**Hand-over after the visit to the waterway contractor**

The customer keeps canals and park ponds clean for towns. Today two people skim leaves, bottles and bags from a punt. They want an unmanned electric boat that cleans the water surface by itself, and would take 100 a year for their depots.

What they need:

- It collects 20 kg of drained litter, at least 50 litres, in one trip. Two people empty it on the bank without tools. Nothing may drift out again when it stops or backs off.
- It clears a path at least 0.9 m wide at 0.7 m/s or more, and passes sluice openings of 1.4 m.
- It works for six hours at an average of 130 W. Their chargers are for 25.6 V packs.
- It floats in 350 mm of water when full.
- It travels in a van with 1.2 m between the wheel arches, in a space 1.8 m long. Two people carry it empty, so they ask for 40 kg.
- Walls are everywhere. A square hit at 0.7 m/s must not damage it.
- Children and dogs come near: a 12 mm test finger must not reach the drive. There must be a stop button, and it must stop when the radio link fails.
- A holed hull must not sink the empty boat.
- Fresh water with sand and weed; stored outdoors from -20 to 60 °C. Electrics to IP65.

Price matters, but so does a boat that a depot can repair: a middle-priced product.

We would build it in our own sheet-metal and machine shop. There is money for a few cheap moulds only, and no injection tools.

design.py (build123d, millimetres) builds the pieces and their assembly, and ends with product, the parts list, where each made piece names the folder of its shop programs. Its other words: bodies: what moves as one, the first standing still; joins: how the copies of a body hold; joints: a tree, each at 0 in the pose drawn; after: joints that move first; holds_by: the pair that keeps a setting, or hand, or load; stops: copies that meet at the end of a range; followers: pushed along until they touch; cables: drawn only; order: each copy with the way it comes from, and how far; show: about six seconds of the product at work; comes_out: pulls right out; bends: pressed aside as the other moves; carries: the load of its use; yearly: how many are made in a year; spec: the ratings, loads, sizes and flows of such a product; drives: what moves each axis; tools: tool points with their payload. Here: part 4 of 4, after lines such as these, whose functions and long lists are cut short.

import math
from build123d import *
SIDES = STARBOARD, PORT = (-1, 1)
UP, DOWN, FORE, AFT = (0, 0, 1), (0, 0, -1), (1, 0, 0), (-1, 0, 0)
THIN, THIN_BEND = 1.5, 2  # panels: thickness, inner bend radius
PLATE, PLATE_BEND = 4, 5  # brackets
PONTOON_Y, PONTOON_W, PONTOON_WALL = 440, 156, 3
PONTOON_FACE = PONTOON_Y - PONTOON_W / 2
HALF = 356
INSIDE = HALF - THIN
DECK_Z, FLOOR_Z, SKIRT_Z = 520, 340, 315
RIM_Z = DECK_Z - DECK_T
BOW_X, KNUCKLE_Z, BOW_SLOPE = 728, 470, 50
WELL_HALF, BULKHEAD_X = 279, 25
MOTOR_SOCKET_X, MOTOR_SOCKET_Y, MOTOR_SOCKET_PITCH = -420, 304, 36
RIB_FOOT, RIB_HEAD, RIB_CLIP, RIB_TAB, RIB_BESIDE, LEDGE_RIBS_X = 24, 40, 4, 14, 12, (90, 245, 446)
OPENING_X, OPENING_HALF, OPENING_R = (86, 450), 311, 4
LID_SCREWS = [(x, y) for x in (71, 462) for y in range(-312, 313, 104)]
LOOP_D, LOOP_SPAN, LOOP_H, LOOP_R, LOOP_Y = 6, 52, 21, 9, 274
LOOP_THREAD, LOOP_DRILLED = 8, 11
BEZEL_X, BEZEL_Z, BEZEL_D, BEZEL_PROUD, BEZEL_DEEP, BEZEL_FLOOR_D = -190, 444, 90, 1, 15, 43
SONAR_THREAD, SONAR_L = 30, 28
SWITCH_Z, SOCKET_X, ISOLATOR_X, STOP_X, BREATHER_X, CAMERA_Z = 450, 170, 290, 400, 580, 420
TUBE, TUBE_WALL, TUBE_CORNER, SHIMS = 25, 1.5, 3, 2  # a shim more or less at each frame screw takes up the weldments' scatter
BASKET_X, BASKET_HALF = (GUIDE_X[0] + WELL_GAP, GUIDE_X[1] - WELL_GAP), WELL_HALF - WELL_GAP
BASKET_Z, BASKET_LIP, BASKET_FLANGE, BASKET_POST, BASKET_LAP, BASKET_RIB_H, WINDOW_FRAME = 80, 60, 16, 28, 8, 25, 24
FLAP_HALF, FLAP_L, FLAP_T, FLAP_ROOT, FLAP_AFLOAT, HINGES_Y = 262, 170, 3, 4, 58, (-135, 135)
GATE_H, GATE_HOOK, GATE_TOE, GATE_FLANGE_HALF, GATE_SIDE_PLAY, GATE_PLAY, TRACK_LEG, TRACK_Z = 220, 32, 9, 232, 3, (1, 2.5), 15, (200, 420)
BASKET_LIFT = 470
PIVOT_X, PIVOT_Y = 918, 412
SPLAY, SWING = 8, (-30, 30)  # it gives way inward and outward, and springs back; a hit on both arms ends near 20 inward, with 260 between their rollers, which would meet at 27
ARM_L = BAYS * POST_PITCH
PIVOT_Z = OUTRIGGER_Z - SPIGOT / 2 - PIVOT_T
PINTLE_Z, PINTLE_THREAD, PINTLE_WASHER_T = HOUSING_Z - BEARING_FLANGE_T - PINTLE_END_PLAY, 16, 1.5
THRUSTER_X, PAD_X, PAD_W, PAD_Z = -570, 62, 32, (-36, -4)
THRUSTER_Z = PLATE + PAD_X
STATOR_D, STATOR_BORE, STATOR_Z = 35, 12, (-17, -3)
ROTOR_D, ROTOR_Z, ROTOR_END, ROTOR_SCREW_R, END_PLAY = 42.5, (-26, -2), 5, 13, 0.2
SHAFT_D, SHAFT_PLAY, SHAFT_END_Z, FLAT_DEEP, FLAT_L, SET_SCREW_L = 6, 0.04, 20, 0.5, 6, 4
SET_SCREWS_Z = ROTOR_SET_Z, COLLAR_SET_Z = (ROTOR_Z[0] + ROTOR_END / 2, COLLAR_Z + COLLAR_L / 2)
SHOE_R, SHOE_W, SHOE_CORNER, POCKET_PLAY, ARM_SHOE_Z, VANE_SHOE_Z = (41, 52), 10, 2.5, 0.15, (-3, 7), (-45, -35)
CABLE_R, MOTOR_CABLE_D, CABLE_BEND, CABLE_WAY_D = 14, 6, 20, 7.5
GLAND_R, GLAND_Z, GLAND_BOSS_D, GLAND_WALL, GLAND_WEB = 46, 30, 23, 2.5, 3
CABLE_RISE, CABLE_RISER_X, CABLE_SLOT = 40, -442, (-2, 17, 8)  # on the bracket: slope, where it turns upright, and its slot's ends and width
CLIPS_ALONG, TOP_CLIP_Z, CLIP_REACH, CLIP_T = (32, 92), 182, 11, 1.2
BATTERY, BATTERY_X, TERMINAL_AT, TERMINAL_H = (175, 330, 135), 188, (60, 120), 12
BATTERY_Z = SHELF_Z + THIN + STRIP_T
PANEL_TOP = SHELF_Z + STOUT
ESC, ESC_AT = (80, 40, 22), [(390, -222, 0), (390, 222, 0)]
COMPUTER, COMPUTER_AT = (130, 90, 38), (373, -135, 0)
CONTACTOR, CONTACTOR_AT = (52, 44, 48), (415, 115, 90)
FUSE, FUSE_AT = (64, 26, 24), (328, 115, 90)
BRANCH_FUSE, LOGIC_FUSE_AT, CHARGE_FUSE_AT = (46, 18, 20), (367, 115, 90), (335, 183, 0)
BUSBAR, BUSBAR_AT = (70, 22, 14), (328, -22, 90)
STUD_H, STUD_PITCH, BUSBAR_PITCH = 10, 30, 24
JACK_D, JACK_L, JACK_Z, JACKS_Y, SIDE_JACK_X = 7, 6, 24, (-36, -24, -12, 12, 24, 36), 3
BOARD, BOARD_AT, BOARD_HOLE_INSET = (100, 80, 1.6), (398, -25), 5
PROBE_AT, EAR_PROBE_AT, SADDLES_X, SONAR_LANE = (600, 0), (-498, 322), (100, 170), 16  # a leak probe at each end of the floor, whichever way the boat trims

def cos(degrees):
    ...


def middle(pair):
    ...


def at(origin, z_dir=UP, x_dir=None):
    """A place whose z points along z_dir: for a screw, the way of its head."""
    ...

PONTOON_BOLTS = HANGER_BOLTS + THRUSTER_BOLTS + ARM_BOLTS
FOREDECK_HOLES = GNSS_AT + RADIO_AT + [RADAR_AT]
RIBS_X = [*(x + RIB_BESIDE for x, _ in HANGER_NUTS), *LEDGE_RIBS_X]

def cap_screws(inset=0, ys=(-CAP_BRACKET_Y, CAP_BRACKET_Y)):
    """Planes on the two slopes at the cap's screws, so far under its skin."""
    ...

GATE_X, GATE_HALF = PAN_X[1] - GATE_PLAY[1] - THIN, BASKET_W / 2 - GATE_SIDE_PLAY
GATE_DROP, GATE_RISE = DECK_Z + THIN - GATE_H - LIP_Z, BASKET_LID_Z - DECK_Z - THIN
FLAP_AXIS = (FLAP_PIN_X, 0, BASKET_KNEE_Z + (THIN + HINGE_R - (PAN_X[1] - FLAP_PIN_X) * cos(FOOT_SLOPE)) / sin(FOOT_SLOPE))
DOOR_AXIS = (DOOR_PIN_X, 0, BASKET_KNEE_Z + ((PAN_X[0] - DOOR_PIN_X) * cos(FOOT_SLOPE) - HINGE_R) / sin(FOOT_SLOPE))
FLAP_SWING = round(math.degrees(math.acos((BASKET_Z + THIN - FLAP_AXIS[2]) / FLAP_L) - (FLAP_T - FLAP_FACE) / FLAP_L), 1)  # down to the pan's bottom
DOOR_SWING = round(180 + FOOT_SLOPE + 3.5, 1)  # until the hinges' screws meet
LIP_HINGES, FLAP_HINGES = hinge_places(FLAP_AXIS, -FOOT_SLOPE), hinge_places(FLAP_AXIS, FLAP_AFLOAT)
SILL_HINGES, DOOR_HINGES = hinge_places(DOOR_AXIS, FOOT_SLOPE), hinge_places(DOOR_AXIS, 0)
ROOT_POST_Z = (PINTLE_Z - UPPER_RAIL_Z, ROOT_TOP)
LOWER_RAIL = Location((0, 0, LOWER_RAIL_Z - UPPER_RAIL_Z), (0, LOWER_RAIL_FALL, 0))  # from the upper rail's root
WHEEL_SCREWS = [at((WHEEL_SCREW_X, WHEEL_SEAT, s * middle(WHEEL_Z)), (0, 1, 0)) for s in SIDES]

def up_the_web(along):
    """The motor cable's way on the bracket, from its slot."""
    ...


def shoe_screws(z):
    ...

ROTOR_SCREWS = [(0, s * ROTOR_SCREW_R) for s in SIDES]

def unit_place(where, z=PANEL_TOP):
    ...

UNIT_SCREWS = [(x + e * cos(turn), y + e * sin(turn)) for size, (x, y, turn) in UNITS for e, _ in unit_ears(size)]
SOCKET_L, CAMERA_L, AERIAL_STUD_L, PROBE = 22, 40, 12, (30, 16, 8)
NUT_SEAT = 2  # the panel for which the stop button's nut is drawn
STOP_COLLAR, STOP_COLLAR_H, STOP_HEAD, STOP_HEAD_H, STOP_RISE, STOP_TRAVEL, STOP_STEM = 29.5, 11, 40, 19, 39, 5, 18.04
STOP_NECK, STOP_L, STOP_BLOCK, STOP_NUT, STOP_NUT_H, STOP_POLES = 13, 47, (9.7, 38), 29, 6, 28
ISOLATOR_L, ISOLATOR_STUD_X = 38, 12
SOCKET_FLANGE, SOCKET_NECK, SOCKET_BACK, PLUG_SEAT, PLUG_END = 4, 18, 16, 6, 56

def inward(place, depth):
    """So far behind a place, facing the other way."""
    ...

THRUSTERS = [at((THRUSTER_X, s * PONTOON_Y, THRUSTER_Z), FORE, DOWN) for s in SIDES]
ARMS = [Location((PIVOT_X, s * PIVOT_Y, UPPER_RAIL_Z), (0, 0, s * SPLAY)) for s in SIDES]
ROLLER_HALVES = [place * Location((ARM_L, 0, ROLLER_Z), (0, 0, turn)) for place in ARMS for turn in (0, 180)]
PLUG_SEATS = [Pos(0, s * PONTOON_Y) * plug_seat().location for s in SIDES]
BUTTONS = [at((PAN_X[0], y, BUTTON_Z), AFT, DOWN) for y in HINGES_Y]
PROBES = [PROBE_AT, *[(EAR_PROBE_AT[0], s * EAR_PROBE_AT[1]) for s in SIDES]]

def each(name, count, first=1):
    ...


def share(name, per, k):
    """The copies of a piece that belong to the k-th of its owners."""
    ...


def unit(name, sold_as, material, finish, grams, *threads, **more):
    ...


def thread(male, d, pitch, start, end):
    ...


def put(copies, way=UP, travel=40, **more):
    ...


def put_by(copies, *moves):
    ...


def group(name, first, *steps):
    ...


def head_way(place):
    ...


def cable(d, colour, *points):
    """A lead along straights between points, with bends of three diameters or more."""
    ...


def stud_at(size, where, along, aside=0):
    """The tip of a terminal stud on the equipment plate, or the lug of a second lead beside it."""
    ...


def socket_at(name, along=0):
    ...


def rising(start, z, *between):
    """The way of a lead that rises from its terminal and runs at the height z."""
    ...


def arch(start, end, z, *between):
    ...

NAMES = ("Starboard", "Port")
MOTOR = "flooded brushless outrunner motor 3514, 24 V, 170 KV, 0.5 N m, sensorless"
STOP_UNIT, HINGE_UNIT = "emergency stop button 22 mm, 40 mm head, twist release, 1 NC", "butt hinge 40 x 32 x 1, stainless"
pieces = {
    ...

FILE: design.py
    **unit("Motor rotor", MOTOR, "stainless steel 430", "dark grey paint", 75, *[thread(False, 3, 0.5, (x, y, ROTOR_Z[0]), (x, y, ROTOR_Z[0] + ROTOR_END)) for x, y in ROTOR_SCREWS],
           thread(False, 3, 0.5, (ROTOR_D / 2, 0, ROTOR_SET_Z), (SHAFT_D / 2, 0, ROTOR_SET_Z))),
    **unit("Battery", "LiFePO4 battery pack 25.6 V 40 Ah with BMS protection and thermistor", "ABS", "#27456e plastic", 8600),
    **unit("Battery strap", "webbing strap 25 mm with cam buckle", "fabric", "red fabric", 45),
    **unit("Speed controller", "brushless speed controller (ESC) 24 V 30 A, reversible, potted", "aluminium 6063-T6", "#b02820 paint", 110),
    **unit("Navigation computer", "navigation computer 12 V 8 W with RTK GNSS receiver, IMU, 4G modem and telemetry radio", "aluminium 6063-T6", "grey paint", 380),
    **unit("Contactor", "DC contactor 50 A, coil 24 V 3 W", "PA6-GF30 V0", "black plastic", 190),
    **unit("Main fuse", "MIDI fuse 40 A 58 V in its holder", "PA6-GF30 V0", "red plastic", 55),
    **unit("Logic fuse", "blade fuse 5 A 58 V in its holder", "PA6-GF30 V0", "black plastic", 22),
    **unit("Charge fuse", "blade fuse 15 A 58 V in its holder", "PA6-GF30 V0", "black plastic", 22),
    **unit("Negative busbar", "busbar 100 A, three M6 studs", "PA6-GF30 V0", "black plastic", 65),
    **unit("Isolator switch", "battery isolator switch 48 V 100 A, IP67, M22 neck", "PA6-GF30 V0", "red plastic", 110, thread(True, 22, 1.5, 0, 14)),
    **unit("Emergency stop button", STOP_UNIT, "PA6", "black plastic", 14, thread(True, 22, 1.5, -STOP_NECK, -0.5)),
    **unit("Stop head", STOP_UNIT, "PA6", "red plastic", 14),
    **unit("Stop nut", STOP_UNIT, "PA6", "grey plastic", 4, thread(False, 22, 1.5, -NUT_SEAT - STOP_NUT_H, -NUT_SEAT)),
    **unit("Stop contacts", STOP_UNIT, "PA6", "grey plastic", 17),
    **unit("Charge socket", "charge socket M22, 2 pins, 30 V 20 A, IP68, with cap", "PA6", "black plastic", 25, thread(True, 22, 1.5, 0, -14)),
    **unit("Camera", "barrel camera M22, 5 V 1 W, IP68", "aluminium 6061-T6", "black paint", 45, thread(True, 22, 1.5, 0, -20)),
    **unit("Sonar sensor", "ultrasonic ranging sensor M30, 5 V, 0.25 to 6 m, IP67, with face seal and plug", "PBT-GF30", "#a9a6bd plastic", 40, thread(True, 30, 1.5, 0, -20)),
    **unit("GNSS antenna", "active GNSS antenna, M12 stud, IP67", "ASA", "white plastic", 65, thread(True, 12, 1, 0, -12)),
    **unit("Radio antenna", "puck antenna for 4G and telemetry, M12 stud, IP67", "ASA", "black plastic", 40, thread(True, 12, 1, 0, -12)),
    **unit("Radar", "77 GHz radar sensor 12 V 2 W, M12 stud, IP67", "PBT-GF30", "dark grey plastic", 85, thread(True, 12, 1, 0, -12)),
    **unit("Leak sensor", "water leak probe, two contacts, self-adhesive", "ABS", "blue plastic", 6),
}
pieces["Lifting loop"]["threads"] = [thread(False, 3, 0.5, (0, s * LOOP_SPAN / 2, 0), (0, s * LOOP_SPAN / 2, LOOP_THREAD)) for s in SIDES]
pieces["Root post"]["threads"] = [thread(False, 8, 1.25, ROOT_POST_Z[0], ROOT_POST_Z[0] + PINTLE_THREAD + 2)]

ROTORS = [[f"{name} propeller-1", f"Motor rotor-{k + 1}", f"Thruster shaft-{k + 1}", f"Shaft collar-{k + 1}", *share("Set screw, thread lock", 2, k), *share("Hub screw", 2, k)] for k, name in enumerate(NAMES)]
ARM_PIECES = ("Root post", "Arm quadrant", "Upper rail", "Lower rail", "Arm post", "Tip post", "Guide net", "Outer guide net", "Rail plug", "Lower rail plug",
              "Stop pin", "Pintle washer", "Pintle screw, thread lock")
ARM_COPIES = [[f"{name}-{k + 1}" for name in ARM_PIECES] for k in range(2)]
ROLLERS = [[*share("Roller half", 2, k), *share("Roller screw", 4, k)] for k in range(2)]
HORNS, BUTTON_PARTS = [f"{name} loop horn-1" for name in NAMES], ("Button spacer", "Button O-ring", "Button washer", "Button screw", "Button nut")
BASKET = ["Basket pan-1", "Basket rib-1", *each("Basket side", 2), "Basket back-1", "Basket lid-1", "Basket fin-1", *HORNS, *each("Loop pad", 2), *each("Gate track", 2),
          *each("Lifting loop", 4, 5), *each("Loop foot", 8, 9), *each("Basket loop screw, thread lock", 8),
          *each("Flap hinge", 2), *each("Door hinge", 2), *each("Hinge screw", 8), *each("Hinge nut", 8), *[copy for name in BUTTON_PARTS for copy in each(name, 2)]]
FLAP = ["Basket flap-1", *each("Hinge leaf", 2), *each("Flap screw", 4), *each("Flap nut", 4)]
DOOR = ["Basket door-1", *each("Hinge leaf", 2, 3), *each("Hinge screw", 4, 9), *each("Hinge nut", 4, 9)]


def joined(copies, others, how):
    return [[a, b, how] for a in ([copies] if isinstance(copies, str) else copies) for b in ([others] if isinstance(others, str) else others)]


SIDE_PANELS, WELL_WALLS = [f"{name} side panel-1" for name in NAMES], [f"{name} well wall-1" for name in NAMES]
LID_SCREW_COUNT, UNIT_SCREW_COUNT = len(LID_SCREWS), len(UNIT_SCREWS)
joins = [
    # All welds are TIG; the box's seams are continuous and close its corner reliefs
    *joined("Floor-1", [*SIDE_PANELS, *WELL_WALLS, "Bulkhead-1", "Bow plate-1"], "weld"), *joined("Bow plate-1", SIDE_PANELS, "weld"), *joined("Bulkhead-1", WELL_WALLS, "weld"),
    *joined("Hatch ledge-1", [*SIDE_PANELS, "Bulkhead-1", "Bow plate-1"], "weld"),
    *joined(each("Long tube", 2), each("Cross tube", 3), "weld"), *joined(each("Deflector", 2), "Cross tube-2", "weld"),
    *joined(each("Basket side", 2), ["Basket pan-1", "Basket rib-1", "Basket back-1"], "weld"), ["Basket pan-1", "Basket rib-1", "weld"], ["Basket back-1", "Basket fin-1", "weld"],
    # Nuts hold the fittings in the skin and screws the loops; their "glue" is a bed of sealant that closes the hole
    *joined(["Isolator switch-1", "Emergency stop button-1", "Charge socket-1"], SIDE_PANELS[1], "glue"),
    *joined(["Camera-1", "Radar-1", *each("GNSS antenna", 2), *each("Radio antenna", 2)], "Bow plate-1", "glue"),
    *joined(each("Loop foot", 8), "Bay lid-1", "glue"), *[[foot, f"Lifting loop-{j // 2 + 1}", "glue"] for j, foot in enumerate(each("Loop foot", 8))],
    # Deck, stiffeners, gasket, stops, rests and strips are bonded with elastic polyurethane; probes and saddles are self-adhesive
    *joined(each("Lid stiffener", 2), "Bay lid-1", "glue"), *joined("Deck-1", [*SIDE_PANELS, *WELL_WALLS, "Bulkhead-1", "Floor-1"], "glue"),
    *joined(["Hatch gasket-1", *each("Lid stop", LID_SCREW_COUNT)], "Hatch ledge-1", "glue"), *joined([*each("Leak sensor", 3), *each("Cable saddle", 4)], "Floor-1", "glue"),
    *joined(each("Basket rest", 4), "Deck-1", "glue"), *joined(each("Rubber strip", 2), "Battery tray-1", "glue"),
    # Clinch parts hold by the sheet that flows into their knurl and groove, which are drawn plain
    *joined(each("Floor nut", 8) + each("Floor standoff", 9), "Floor-1", "press"), *joined(each("Foredeck stud", 4), "Bow plate-1", "press"), *joined(each("Ledge nut", LID_SCREW_COUNT), "Hatch ledge-1", "press"),
    *joined(each("Plate nut", UNIT_SCREW_COUNT) + each("Board standoff", 4), "Equipment plate-1", "press"), *joined(each("Socket nut", 4), "Floor-1", "press"),
    *joined(each("Terminal boot", 2), "Battery-1", "press"),  # rubber, stretched over the post by hand
    *joined(each("Battery strap", 2), ["Battery-1", "Battery tray-1"], "tie"),  # drawn tight by its cam buckle
]
for k, name in enumerate(NAMES):
    n, ribs = k + 1, share("Side rib", len(RIBS_X), k)
    rails, posts = [f"Upper rail-{n}", f"Lower rail-{n}"], [f"Root post-{n}", f"Arm post-{n}", f"Tip post-{n}"]
    joins += [
        *joined(share("Side nut", 2, k) + share("Bezel stud", 4, k), SIDE_PANELS[k], "press"), *joined(share("Well nut", 4, k), WELL_WALLS[k], "press"), *joined(share("Cap nut", 2, k), f"Cap bracket-{n}", "press"),
        *joined([f"Deflector-{n}", *share("Crush tube", 2, k)], f"Long tube-{n}", "weld"), *joined(ribs, [SIDE_PANELS[k], "Floor-1"], "weld"), *joined(ribs[-len(LEDGE_RIBS_X):], "Hatch ledge-1", "weld"),
        *joined([HORNS[k], f"Loop pad-{n}", f"Gate track-{n}"], f"Basket side-{n}", "weld"),
        *joined(f"Pivot plate-{n}", [f"Arm spigot-{n}", f"Spring housing-{n}"], "weld"), [f"R-clip-{n}", f"Lock pin-{n}", "snap"],
        [f"Plug boss-{n}", f"Pontoon-{n}", "weld"],  # spin weld
        *joined(posts, rails, "weld"), *joined([f"Root post-{n}", f"Stop pin-{n}"], f"Arm quadrant-{n}", "weld"),
        *joined([f"Guide net-{n}", f"Outer guide net-{n}"], rails, "tie"),
        [f"Rail plug-{n}", rails[0], "press"], [f"Lower rail plug-{n}", rails[1], "press"],
        *joined(share("Shaft bush", 2, k), f"Thruster base-{n}", "press"),
        *joined(share("Nose insert", 2, k), f"Thruster base-{n}", "press"), *joined(share("Pad insert", 4, k), f"Nozzle-{n}", "press"),  # knurled and set hot
        [f"Motor stator-{n}", f"Thruster base-{n}", "glue"],  # epoxy
    ]


def side_steps(k, side):
    """What is built on the bench for one side."""
    n, name, out, inboard = k + 1, NAMES[k], (0, side, 0), (0, -side, 0)
    along, down_along = (head_way(ARMS[k] * place * at((0, 0, 0), FORE)) for place in (Location(), LOWER_RAIL))
    seats = [THRUSTERS[k] * seat for z in (ARM_SHOE_Z, VANE_SHOE_Z) for seat in shoe_screws(z)]
    nozzle_screws = [put(copy, head_way(seat), 20) for copy, seat in zip(share("Nozzle screw", 8, k), seats)]
    bushes, set_screws, cones = share("Shaft bush", 2, k), share("Set screw, thread lock", 2, k), share("Rubber cone", 2 * len(PONTOON_BOLTS), k)
    pivot = [f"Pivot bearing-{n}", f"@pivot {n}", share("Rubber cord", 4, k), f"Foot bearing-{n}", f"Pintle washer-{n}", f"Pintle screw, thread lock-{n}"]
    halves = [(2 * k + j, head_way(ROLLER_HALVES[2 * k + j] * WHEEL_SCREWS[0])) for j in range(2)]
    return [
        group(f"rotor {n}", f"Motor rotor-{n}", put(f"Thruster shaft-{n}", AFT, 55), put(set_screws[0], DOWN)),
        group(f"nozzle {n}", f"Nozzle-{n}", put(share("Pad insert", 4, k), DOWN)),
        group(f"thruster {n}", f"Thruster base-{n}", put(share("Nose insert", 2, k), FORE), put(bushes[0], FORE), put(bushes[1], AFT), put(f"Motor stator-{n}", AFT), put(f"@rotor {n}", AFT, 60),
              put(f"Shaft collar-{n}", FORE), put(set_screws[1], DOWN), put(f"{name} propeller-1", AFT), put(share("Hub screw", 2, k), AFT), put(f"@nozzle {n}", AFT, 70), *nozzle_screws[:4],
              put(f"Tail cone-{n}", AFT), *nozzle_screws[4:], put(f"Nose cone-{n}", FORE), put(share("Nose screw", 2, k), FORE, 50), put(f"Gland nut-{n}", FORE), put(f"Cable gland-{n}", inboard),
              put(f"{name} thruster bracket-1", DOWN, 200), put(share("Pad screw", 4, k), DOWN), put(share("Clip screw", 3, k), out, 130), put(share("Cable clip", 3, k), inboard), put(share("Clip nut", 3, k), inboard)),
        group(f"pivot {n}", f"Arm spigot-{n}", put(f"Pivot plate-{n}", DOWN), put(f"Spring housing-{n}", DOWN)),
        group(f"arm {n}", f"Root post-{n}", put(f"Arm quadrant-{n}", DOWN, 115), put(f"Stop pin-{n}", DOWN), put(f"Upper rail-{n}", along), put([f"Arm post-{n}", f"Tip post-{n}"], DOWN),
              put(f"Lower rail-{n}", down_along, ARM_L + 40), put(f"Rail plug-{n}", along), put(f"Lower rail plug-{n}", down_along), *[{"put": [f"{net}-{n}"], "in_place": "tied"} for net in ("Guide net", "Outer guide net")],
              *[put(copies, DOWN, 115) for copies in pivot], *[put(f"Roller half-{j + 1}", way) for j, way in halves], *[put(share("Roller screw", 2, j), way, 50) for j, way in halves]),
        group(f"pontoon {n}", f"Pontoon-{n}", put(f"Plug boss-{n}", head_way(PLUG_SEATS[k])), {"put": [f"Buoyancy bag-{n}"], "in_place": "opened"}, put(f"Pontoon plug-{n}", head_way(PLUG_SEATS[k])),
              put(cones[:len(PONTOON_BOLTS)], out), put(cones[len(PONTOON_BOLTS):], inboard), put([*share("Pontoon sleeve", 3, k), *share("Outrigger sleeve", 2, k), f"Fore sleeve-{n}"], out, 190),
              put([f"@thruster {n}"], inboard, 250), put(f"Outrigger-{n}", inboard), put(share("Pontoon washer", 4, k), out),
              put(share("Bracket bolt", 2, k) + share("Outrigger bolt", 2, k), out, 210), put(share("Bracket washer", 4, k), inboard), put(share("Bracket nut", 4, k), inboard)),
    ]


def lid_steps(k):
    return [put(share("Loop foot", 8, k), UP), put(share("Lifting loop", 4, k), UP)]


def cap_steps(k):
    ways = [head_way(plane.location) for plane in cap_screws()]
    return group(f"cap bracket {k + 1}", f"Cap bracket-{k + 1}", *[put_by(copy, [-4 * v for v in ways[j]], (0, 40, 0)) for j, copy in enumerate(share("Cap nut", 2, k))])


def through_hatch(copy, point, first):
    """A nut that comes down through the hatch, across the bay and onto its thread."""
    return put_by(copy, first, (middle(OPENING_X) - point[0] - first[0], -point[1] - first[1], 0), (0, 0, 250))


order = [
    group("floor", "Floor-1", put(each("Floor nut", 8) + each("Socket nut", 4), UP, 200), put(each("Floor standoff", 9), DOWN)),
    group("bow", "Bow plate-1", put(each("Foredeck stud", 4), DOWN, 220)),
    group("ledge", "Hatch ledge-1", put(each("Ledge nut", LID_SCREW_COUNT), DOWN)),
    *[group(f"side {k + 1}", SIDE_PANELS[k], put(share("Side nut", 2, k), (0, -s, 0)), put(share("Bezel stud", 4, k), (0, s, 0)), put(share("Side rib", len(RIBS_X), k), (0, -s, 0), 50)) for k, s in enumerate(SIDES)],
    *[group(f"well {k + 1}", WELL_WALLS[k], put(share("Well nut", 4, k), (0, s, 0))) for k, s in enumerate(SIDES)],
    group("frame", "Long tube-1", put(each("Cross tube", 3), (0, 1, 0)), put("Long tube-2", (0, 1, 0)), put(each("Crush tube", 4), (0, 1, 0)), put(each("Deflector", 2), DOWN)),
    group("electrics", "Equipment plate-1", put(each("Plate nut", UNIT_SCREW_COUNT) + each("Board standoff", 4), DOWN),
          put([*each("Speed controller", 2), "Navigation computer-1", "Contactor-1", "Main fuse-1", "Logic fuse-1", "Charge fuse-1", "Negative busbar-1", "Control board-1"], UP, 70),
          put(each("Unit screw", UNIT_SCREW_COUNT) + each("Board screw", 4), UP, 70)),
    group("bay lid", "Bay lid-1", put(each("Lid stiffener", 2), DOWN), *lid_steps(0), put(each("Loop screw", 8), DOWN, 60)),
    group("flap", "Basket flap-1", *[put([f"Flap hinge-{j}", f"Hinge leaf-{j}"], FORE) for j in (1, 2)],
          put(each("Flap screw", 4), head_way(inward(FLAP_HINGES[0], 0))), put(each("Flap nut", 4), head_way(FLAP_HINGES[0]), 8)),

    group("door", "Basket door-1", *[put([f"Door hinge-{j}", f"Hinge leaf-{j + 2}"], AFT) for j in (1, 2)], put(each("Hinge screw", 4, 9), AFT), put(each("Hinge nut", 4, 9), FORE)),
    group("basket", "Basket pan-1", put("Basket rib-1", UP), *[put(f"Basket side-{k + 1}", (0, s, 0)) for k, s in enumerate(SIDES)], put("Basket back-1", UP, 220), put("Basket fin-1", AFT),
          put(each("Gate track", 2), UP, 340), put(HORNS + each("Loop pad", 2)),
          put_by("@flap", (-25, 0, 20), (0, 0, 240), (0, 600, 0)),  # in through a window
          put_by(each("Hinge screw", 4), [12 * v for v in head_way(LIP_HINGES[0])], (-500, 0, 40)), put(each("Hinge nut", 4), head_way(inward(LIP_HINGES[0], 0))),
          put("@door", AFT), put(each("Hinge screw", 4, 5), head_way(SILL_HINGES[0])), put_by(each("Hinge nut", 4, 5), [12 * v for v in head_way(inward(SILL_HINGES[0], 0))], (30, 0, 0), (0, 0, 450)),
          *[put(each(name, 2), AFT) for name in ("Button spacer", "Door button", "Button O-ring", "Button washer", "Button screw")], put_by(each("Button nut", 2), (30, 0, 0), (0, 0, 200)),
          put("Basket gate-1", UP, 240), put("Basket lid-1"), *lid_steps(1),
          *[put_by(share("Basket loop screw, thread lock", 4, k), (0, 0, -80), (0, s * 120, 0)) for k, s in enumerate(SIDES)]),
    cap_steps(0), cap_steps(1), *side_steps(0, STARBOARD), *side_steps(1, PORT),

    {"put": ["@floor"]}, put("Bulkhead-1", UP, 200), put("@well 1", (0, 1, 0)), put("@well 2", (0, -1, 0)), put("@bow", FORE, 280), put("@ledge", (0, 1, 0), 720), put("@side 1", (0, -1, 0)), put("@side 2", (0, 1, 0)),
    # The welded box is coated before its fittings go in, and the inner leads are laid in the ears before the deck closes them; the thrusters plug in from outside
    *[step for k, s in enumerate(SIDES) for step in (
        put_by(f"Bezel O-ring-{k + 1}", (0, -s * 35, 0), (0, 0, 160)), put_by(f"Sonar bezel-{k + 1}", (0, -s * 23, 0), (0, 0, 160)))],
    *[put_by(copy, (0, -SIDES[j // 4] * 28, 0), (0, 0, 160)) for j, copy in enumerate(each("Bezel nut", 8))],
    *[put(f"Sonar sensor-{k + 1}", (0, s, 0), 60) for k, s in enumerate(SIDES)],
    put(each("Motor socket", 2), DOWN), put(each("Socket screw", 4), DOWN),
    put(["Charge socket-1", "Breather-1"], (0, 1, 0), 50), put(["Emergency stop button-1", "Stop head-1"], (0, 1, 0), 50),
    put("Camera-1", FORE, 50), put([*each("GNSS antenna", 2), *each("Radio antenna", 2), "Radar-1"]),
    put_by("Isolator switch-1", (0, -90, 0), (0, 0, 150)), put("Panel nut-2", (0, 1, 0)), put_by(["Panel nut-1", "Stop nut-1"], (0, -90, 0), (0, 0, 150)),
    put_by("Stop contacts-1", (0, -90, 0), (0, 0, 150)), *[put_by(share("Cable saddle", 2, k), (0, 0, 20), (0, -s * 30, 0), (0, 0, 180)) for k, s in enumerate(SIDES)],
    through_hatch("Panel nut-3", (BOW_X, 0), (-50, 0, 0)), through_hatch("Thin nut-6", (BREATHER_X, HALF), (0, -100, 0)),
    *[through_hatch(copy, point, (0, 0, -30)) for copy, point in zip(each("Thin nut", 5), FOREDECK_HOLES)], through_hatch("Leak sensor-1", PROBE_AT, (0, 0, 20)), put_by(each("Leak sensor", 2, 2), (0, 0, 30), (40, 0, 0), (0, 0, 170)),
    put("Deck-1"), put(each("Basket rest", 4)),
    put(each("Basket guide", 4), DOWN, 400), *[put(share("Guide screw", 4, k), (0, -s, 0)) for k, s in enumerate(SIDES)],
    put("@frame", DOWN), put(each("Box washer", 8), DOWN), put(each("Box bolt, thread lock", 8), DOWN),
    *[step for k, s in enumerate(SIDES) for step in (
        *[put(share("Frame shim", 2, k * SHIMS + j), DOWN) for j in range(SHIMS)], put([f"Aft hanger-{k + 1}", f"Fore hanger-{k + 1}"], (0, s, 0)), put(share("Hanger screw", 2, k) + share("Frame screw", 2, k), (0, s, 0), 60),
        put_by(share("Frame washer", 2, k), (0, -s * 15, 0), (0, 0, -200)), put_by(share("Frame nut", 2, k), (0, -s * 15, 0), (0, 0, -200)))],
    put_by("@electrics", (0, 0, 12), (-40, 0, 0), (0, 0, 220)), put(each("Plate screw", 5), UP, 220),
    put("Battery tray-1", UP, 220), put(each("Tray screw", 4), UP, 220), put(each("Rubber strip", 2), UP, 220), put("Battery-1", UP, 220), {"put": each("Battery strap", 2), "in_place": "threaded"},
    put(each("Terminal boot", 2)), put("Hatch gasket-1"), put(each("Lid stop", LID_SCREW_COUNT)), put("@bay lid", UP, 70), put(each("Lid screw", LID_SCREW_COUNT)),
    put(["@cap bracket 1"]), put(["@cap bracket 2"]), put(each("Cap bracket nut", 4), UP, 60), put("Antenna cap-1", UP, 60),
    *[put(copy, head_way(plane.location), 25) for copy, plane in zip(each("Cap screw, nylon patch lock", 4), cap_screws())],
    *[step for k, s in enumerate(SIDES) for step in (
        put(f"Slide bush-{k + 1}", (0, s, 0)), put(f"@pontoon {k + 1}", (0, s, 0), 200), put(share("Pontoon cap", 2, k), (0, s, 0)), put(share("Hanger bolt", 2, k), (0, s, 0), 190),
        *[put_by(copies, (0, -s * 25, 0), (0, 0, -60), (0, -s * 331, 0), (0, 0, -260)) for copies in ([f"Hanger washer-{k + 1}", f"Slide washer-{k + 1}"], share("Hanger nut", 2, k))],
        put(f"Motor plug-{k + 1}", DOWN), put(f"@arm {k + 1}", FORE, 250), put(f"Lock pin-{k + 1}", UP, 45), put(f"R-clip-{k + 1}", AFT, 30))],
    put("@basket", UP, BASKET_LIFT + 30),
]

# Supply rails
#   25.6 V (20 to 29.2), 40 A: battery, main fuse, isolator; back by the negative busbar. 6 mm2 leads.
#   25.6 V drive, 2 x 18 A at peak: contactor to the two speed controllers (4 mm2), each with a three-core cable to its socket in the floor, where its motor plugs in.
#   25.6 V logic, 1.2 A: from behind the isolator through the 5 A logic fuse to the control board's J1, which has a 2 A fuse of its own.
#   Charging, 10 A: socket through the 15 A charge fuse to the main fuse's outlet (2.5 mm2), so that it works with the isolator off.
#   Contactor coil, 0.12 A: J7 through the stop button, then J8 through the coil and the board's transistor. Either one cuts both drives.
#   12 V, 2 A, of which 1 A is used: J2 to the navigation computer with its serial link; that feeds radar, camera and the four antennas by their own cables.
#   5 V, 1 A, from the 12 V: microcontroller, sonar sensors at J5 and J6, three leak sensors in parallel at J9. Throttle pulses leave at J3 and J4.
#   The motors have no brake or encoder: the speed controllers read their back voltage.
#   Only sockets of one pin-out take the same plug: supply VH 2, stop Micro-Fit 2, coil XH 2, leak PH 2, throttles XH 3, sonars XH 4, computer Micro-Fit 4.
#   Leads end in crimped lugs or keyed plugs, which aren't drawn
MAIN_LEAD, DRIVE_LEAD, CHARGE_LEAD, SHEATHED, THIN_LEAD = 5, 4, 3.6, 3, 2
FUSE_IN, FUSE_OUT = (stud_at(FUSE, FUSE_AT, s * STUD_PITCH / 2) for s in SIDES)
POLE_Z, LYING_Z, AISLE_X, DROP_X = BATTERY_Z + BATTERY[2] + TERMINAL_H - 3, FLOOR_Z + THIN + 4, (300, 349), 490
POLE_X, ISOLATOR_Y, LEAD_Z = BATTERY_X + TERMINAL_AT[0] + 4, INSIDE - ISOLATOR_L, PANEL_TOP + 13
JACKS = [(unit_place(COMPUTER_AT) * Pos(COMPUTER[0] / 2 + JACK_L, y, JACK_Z)).position for y in JACKS_Y]


def into_controller(side, across, z, reach=26):
    """Down from the height z into the speed controller's front face."""
    x, y = ESC_AT[1][0] + ESC[0] / 2, side * (ESC_AT[1][1] + across)
    return [(x + reach, y, z), (x + reach, y, LEAD_Z), (x, y, LEAD_Z)]


def from_computer(jack, d, end, approach):
    return cable(d, "black", JACKS[jack], JACKS[jack] + Vector(40, 0, 0), Vector(end) + Vector(approach), end)


def socket_cable(side):
    """From the speed controller along the ear's floor, and down into the socket."""
    (x, y), (socket_x, lane) = (ESC_AT[1][0] - ESC[0] / 2, ESC_AT[1][1]), (MOTOR_SOCKET_X, MOTOR_SOCKET_Y)
    way = [(x, y, LEAD_Z), (x - 55, y, LEAD_Z), (BATTERY_X, lane, LYING_Z), (socket_x + 110, lane, LYING_Z), (socket_x + 45, lane, FLOOR_Z + 45), (socket_x, lane, FLOOR_Z + 45), (socket_x, lane, FLOOR_Z + SOCKET_BACK)]
    return cable(MOTOR_CABLE_D, "black", *[(x, side * y, z) for x, y, z in way])


def motor_cable(side):
    """From the plug down the bracket under three clips, through its slot, and into the nose cone by the gland."""
    plug_z, clip_y, stator_y = FLOOR_Z - PLUG_END, PONTOON_FACE - PLATE - CLIP_T - MOTOR_CABLE_D / 2, PONTOON_Y - CABLE_R
    (x, z), (_, knee_z) = up_the_web(0), up_the_web((CABLE_RISER_X - THRUSTER_X - GLAND_Z) / cos(CABLE_RISE))
    way = [(MOTOR_SOCKET_X, MOTOR_SOCKET_Y, plug_z), (MOTOR_SOCKET_X, MOTOR_SOCKET_Y, plug_z - 25), (CABLE_RISER_X, clip_y, TOP_CLIP_Z + 22), (CABLE_RISER_X, clip_y, knee_z),
           (x, clip_y, z), (x, stator_y, z), (THRUSTER_X + STATOR_Z[1] + 2, stator_y, z)]
    return cable(MOTOR_CABLE_D, "black", *[(x, side * y, z) for x, y, z in way])


def ear_probe_cable(side):
    """Between the motor's and the sonar's cable, then outboard of the motor's socket."""
    lane, (x, y) = side * (MOTOR_SOCKET_Y + SONAR_LANE / 2), PROBES[1 + (side > 0)]
    return cable(SHEATHED, "grey", *rising(socket_at("leak", side), 390, (DROP_X + 10, lane / 2), (DROP_X + 10, lane)), (DROP_X + 10, lane, LYING_Z), (BEZEL_X, lane, LYING_Z), (BEZEL_X - 60, y, LYING_Z), (x + PROBE[0] / 2, y, LYING_Z))


def sonar_cable(side, name):
    lane, turn, back = side * (MOTOR_SOCKET_Y + SONAR_LANE), side * (WELL_HALF + 10), side * (HALF - BEZEL_DEEP - SONAR_L)
    return cable(4, "grey", *rising(socket_at(f"sonar {name}"), 412, (DROP_X, lane / 2), (DROP_X, lane)), (DROP_X, lane, LYING_Z), (BEZEL_X + 100, lane, LYING_Z), (BEZEL_X + 100, lane, BEZEL_Z),
                 (BEZEL_X + 50, turn, BEZEL_Z), (BEZEL_X, turn, BEZEL_Z), (BEZEL_X, back, BEZEL_Z))


def stop_lead(side, colour):
    """Into the lower or the upper end of the contact block."""
    pin, x, y = socket_at("stop", side * 1.5), STOP_X + (1 + side) * 10, HALF - STOP_L + 8
    return cable(THIN_LEAD, colour, *rising(pin, 387, (pin.X, 180), (x, y - 30), (x, y)), *[(x, y, SWITCH_Z + 35), (STOP_X, y, SWITCH_Z + 35)] * (side > 0), (STOP_X, y, SWITCH_Z + side * (STOP_BLOCK[1] / 2 - 6)))


cables = [
    # Battery, fuse, isolator, contactor and return
    cable(MAIN_LEAD, "red", (POLE_X, TERMINAL_AT[1], POLE_Z), *rising(FUSE_IN, POLE_Z)[::-1]),
    cable(MAIN_LEAD, "red", *rising(FUSE_OUT, SWITCH_Z, (ISOLATOR_X - ISOLATOR_STUD_X, 270), (ISOLATOR_X - ISOLATOR_STUD_X, ISOLATOR_Y - STUD_H))),
    cable(MAIN_LEAD, "red", *rising(stud_at(CONTACTOR, CONTACTOR_AT, STUD_PITCH / 2), SWITCH_Z, (ISOLATOR_X + ISOLATOR_STUD_X, 280), (ISOLATOR_X + ISOLATOR_STUD_X, ISOLATOR_Y - STUD_H))),
    cable(MAIN_LEAD, "black", (POLE_X, -TERMINAL_AT[1], POLE_Z), *rising(stud_at(BUSBAR, BUSBAR_AT, -BUSBAR_PITCH), POLE_Z)[::-1]),
    # Drives
    cable(DRIVE_LEAD, "red", *rising(stud_at(CONTACTOR, CONTACTOR_AT, -STUD_PITCH / 2, 5), 424), *into_controller(STARBOARD, -12, 424)),
    cable(DRIVE_LEAD, "red", *rising(stud_at(CONTACTOR, CONTACTOR_AT, -STUD_PITCH / 2), 438), *into_controller(PORT, -12, 438)),
    cable(DRIVE_LEAD, "black", *rising(stud_at(BUSBAR, BUSBAR_AT, 0), 398, (AISLE_X[1], -70), (AISLE_X[1], -ESC_AT[1][1] - 12)), *into_controller(STARBOARD, 12, 398)),
    cable(DRIVE_LEAD, "black", *rising(stud_at(BUSBAR, BUSBAR_AT, BUSBAR_PITCH), 404, (AISLE_X[1] - 6, 60), (AISLE_X[1] - 6, ESC_AT[1][1] + 12)), *into_controller(PORT, 12, 404)),
    *[lead(s) for s in SIDES for lead in (socket_cable, motor_cable)],
    # Charging
    cable(CHARGE_LEAD, "red", *rising(stud_at(BRANCH_FUSE, CHARGE_FUSE_AT, -STUD_PITCH / 2), 415, (SOCKET_X + 60, 240), (SOCKET_X + 4, 240)), (SOCKET_X + 4, 240, SWITCH_Z), (SOCKET_X + 4, HALF - SOCKET_L, SWITCH_Z)),
    cable(CHARGE_LEAD, "red", *arch(stud_at(BRANCH_FUSE, CHARGE_FUSE_AT, STUD_PITCH / 2), stud_at(FUSE, FUSE_AT, STUD_PITCH / 2, 5.5), 397)),
    cable(CHARGE_LEAD, "black", *rising(stud_at(BUSBAR, BUSBAR_AT, BUSBAR_PITCH, -5), 400, (AISLE_X[0], 30), (AISLE_X[0], 200), (SOCKET_X - 4, 200)), (SOCKET_X - 4, 200, SWITCH_Z), (SOCKET_X - 4, HALF - SOCKET_L, SWITCH_Z)),
    # The control board's supply and stop circuit
    cable(THIN_LEAD, "red", *arch(stud_at(CONTACTOR, CONTACTOR_AT, STUD_PITCH / 2, -4.5), stud_at(BRANCH_FUSE, LOGIC_FUSE_AT, STUD_PITCH / 2), 416)),
    cable(THIN_LEAD, "red", *arch(stud_at(BRANCH_FUSE, LOGIC_FUSE_AT, -STUD_PITCH / 2), socket_at("supply", -2), 394)),
    cable(THIN_LEAD, "black", *arch(stud_at(BUSBAR, BUSBAR_AT, 0, 4.5), socket_at("supply", 2), 384, (socket_at("supply", 2).X, BUSBAR_AT[1]))),
    *[stop_lead(s, colour) for s, colour in zip(SIDES, ("red", "yellow"))],
    *[cable(THIN_LEAD, colour, *rising(socket_at("coil", s * 1.25), 380, (socket_at("coil", s * 1.25).X + 5, CONTACTOR_AT[1] - CONTACTOR[0] / 2))) for s, colour in zip(SIDES, ("yellow", "blue"))],
    # Signals, each in a sheathed cable with its own supply and return
    *[cable(SHEATHED, "white", *rising(socket_at(f"throttle {name.lower()}"), 406), *into_controller(s, 0, 406, 16)) for s, name in zip(SIDES, NAMES)],
    *[sonar_cable(s, name.lower()) for s, name in zip(SIDES, NAMES)],
    cable(SHEATHED, "grey", *rising(socket_at("leak"), 382, (DROP_X, BOARD_AT[1])), (PROBE_AT[0] - 50, PROBE_AT[1], LYING_Z), (PROBE_AT[0] - PROBE[0] / 2, PROBE_AT[1], LYING_Z)),
    *[ear_probe_cable(s) for s in SIDES],
    cable(SHEATHED, "grey", *rising(socket_at("computer"), PANEL_TOP + JACK_Z, (COMPUTER_AT[0] + SIDE_JACK_X, COMPUTER_AT[1] + COMPUTER[1] / 2 + JACK_L))),
    *[from_computer(jack, SHEATHED, (x, y, RIM_Z - AERIAL_STUD_L), (0, 0, -45)) for jack, (x, y) in zip((0, 5, 1, 4, 3), FOREDECK_HOLES)],
    from_computer(2, 4, (BOW_X - CAMERA_L, 0, CAMERA_Z), (-40, 0, 0)),
]

FLAP_RANGE = (-FLAP_AFLOAT, round(FLAP_SWING - FLAP_AFLOAT, 1))

product = {
    "name": "Autonomous water surface cleaning boat",
    "yearly": 100,
    "pieces": pieces,
    "bodies": {"hull": ["Floor-1"], "starboard rotor": ROTORS[0], "port rotor": ROTORS[1], "starboard arm": ARM_COPIES[0], "port arm": ARM_COPIES[1],
               "starboard roller": ROLLERS[0], "port roller": ROLLERS[1], "basket": BASKET, "flap": FLAP, "gate": ["Basket gate-1"], "door": DOOR,
               "starboard button": ["Door button-1"], "port button": ["Door button-2"], "stop head": ["Stop head-1"]},
    "joins": joins,
    "joints": [
        *[{"name": f"{name.lower()} propeller", "type": "hinge", "on": "hull", "moves": f"{name.lower()} rotor", "at": [THRUSTER_X, s * PONTOON_Y, THRUSTER_Z], "axis": [-s, 0, 0]} for s, name in zip(SIDES, NAMES)],
        *[{"name": f"{name.lower()} guide arm", "type": "hinge", "on": "hull", "moves": f"{name.lower()} arm", "at": [PIVOT_X, s * PIVOT_Y, PIVOT_Z], "axis": [0, 0, s], "range": list(SWING),
           "holds_by": "load"} for s, name in zip(SIDES, NAMES)],
        *[{"name": f"{name.lower()} roller", "type": "hinge", "on": f"{name.lower()} arm", "moves": f"{name.lower()} roller", "at": list(ROLLER_HALVES[2 * k].position), "axis": list(UP)} for k, name in enumerate(NAMES)],
        {"name": "basket lift", "type": "slide", "on": "hull", "moves": "basket", "at": [middle(BASKET_X), 0, DECK_Z], "axis": list(UP), "range": [0, BASKET_LIFT], "comes_out": True},
        {"name": "basket flap", "type": "hinge", "on": "basket", "moves": "flap", "at": list(FLAP_AXIS), "axis": [0, -1, 0], "range": list(FLAP_RANGE), "holds_by": "load"},
        {"name": "basket gate", "type": "slide", "on": "basket", "moves": "gate", "at": [GATE_X, 0, TRACK_Z[1]], "axis": list(UP), "range": [-GATE_DROP, GATE_RISE]},
        *[{"name": f"{name.lower()} button", "type": "hinge", "on": "basket", "moves": f"{name.lower()} button", "at": list(BUTTONS[k].position), "axis": list(AFT),
           "holds_by": [f"Button O-ring-{k + 1}", f"Door button-{k + 1}"]} for k, name in enumerate(NAMES)],
        {"name": "basket door", "type": "hinge", "on": "basket", "moves": "door", "at": list(DOOR_AXIS), "axis": [0, -1, 0], "range": [0, DOOR_SWING], "holds_by": "hand",
         "after": {"basket lift": BASKET_LIFT, "starboard button": 90, "port button": 90}},
        {"name": "stop button", "type": "slide", "on": "hull", "moves": "stop head", "at": [STOP_X, HALF + STOP_RISE, SWITCH_Z], "axis": [0, -1, 0], "range": [0, STOP_TRAVEL]},
    ],
    "stops": [*[{"joint": f"{name.lower()} guide arm", "at": end, "between": [f"Stop pin-{k + 1}", f"Pivot plate-{k + 1}"]} for k, name in enumerate(NAMES) for end in SWING],
              {"joint": "basket lift", "at": 0, "between": ["Loop pad-1", "Basket rest-1"]},
              {"joint": "basket flap", "at": FLAP_RANGE[0], "between": ["Basket flap-1", "Gate track-1"]}, {"joint": "basket flap", "at": FLAP_RANGE[1], "between": ["Basket flap-1", "Basket pan-1"]},
              {"joint": "basket gate", "at": -GATE_DROP, "between": ["Basket gate-1", "Basket pan-1"]}, {"joint": "basket gate", "at": GATE_RISE, "between": ["Basket gate-1", "Basket lid-1"]},
              {"joint": "basket door", "at": 0, "between": ["Basket door-1", "Basket back-1"]}, {"joint": "basket door", "at": DOOR_SWING, "between": ["Hinge screw-9", "Hinge screw-5"]}],
    "followers": [{"joint": "basket gate", "between": ["Basket gate-1", "Deck-1", "Bulkhead-1"], "toward": -1}],
    "bends": [[cord, f"Root post-{k + 1}"] for k in range(2) for cord in share("Rubber cord", 4, k)],
    "drives": [{"joint": f"{name.lower()} propeller", "by": [f"Motor stator-{k + 1}", f"Motor rotor-{k + 1}"], "rated": 0.5, "peak": 1.0, "speed": 18000} for k, name in enumerate(NAMES)],
    "tools": [{"on": "Basket pan-1", "at": [middle(BASKET_X), 0, BASKET_Z + THIN], "payload_kg": 20}],
    "carries": [{"on": ["Basket pan-1"], "newtons": 200}],
    "cables": cables,
    "order": order,
    "show": [
        {"move": {"starboard propeller": 1800, "port propeller": 1800, "basket flap": 25}, "seconds": 1.4, "steady": True},
        {"move": {"starboard propeller": 2520, "port propeller": 2160, "starboard guide arm": SWING[1] - 2, "port guide arm": SWING[0] / 2, "starboard roller": 700}, "seconds": 0.8, "steady": True},
        {"move": {"starboard propeller": 1440, "port propeller": 1080, "starboard guide arm": 0, "port guide arm": 0, "basket flap": -40}, "seconds": 0.9, "steady": True},
        {"move": {"basket lift": BASKET_LIFT, "basket flap": FLAP_RANGE[1]}, "seconds": 1.1},
        {"move": {"starboard button": 90, "port button": 90}, "seconds": 0.3},
        {"move": {"basket door": 120}, "seconds": 0.6},
        {"move": {"basket door": 0}, "seconds": 0.5},
        {"move": {"starboard button": 0, "port button": 0}, "seconds": 0.3},
        {"move": {"basket lift": 0, "basket flap": 0}, "seconds": 1},
    ],
    # 130 W is cruising, with the propellers near 1900 rpm. The loops are handles for the two lids; the boat is slung under its pontoons
    "spec": {"grams": 40000, "volts": 25.6, "watts": 130, "run_hours": 6, "ip": 65, "use": "outdoor, wet"},
}
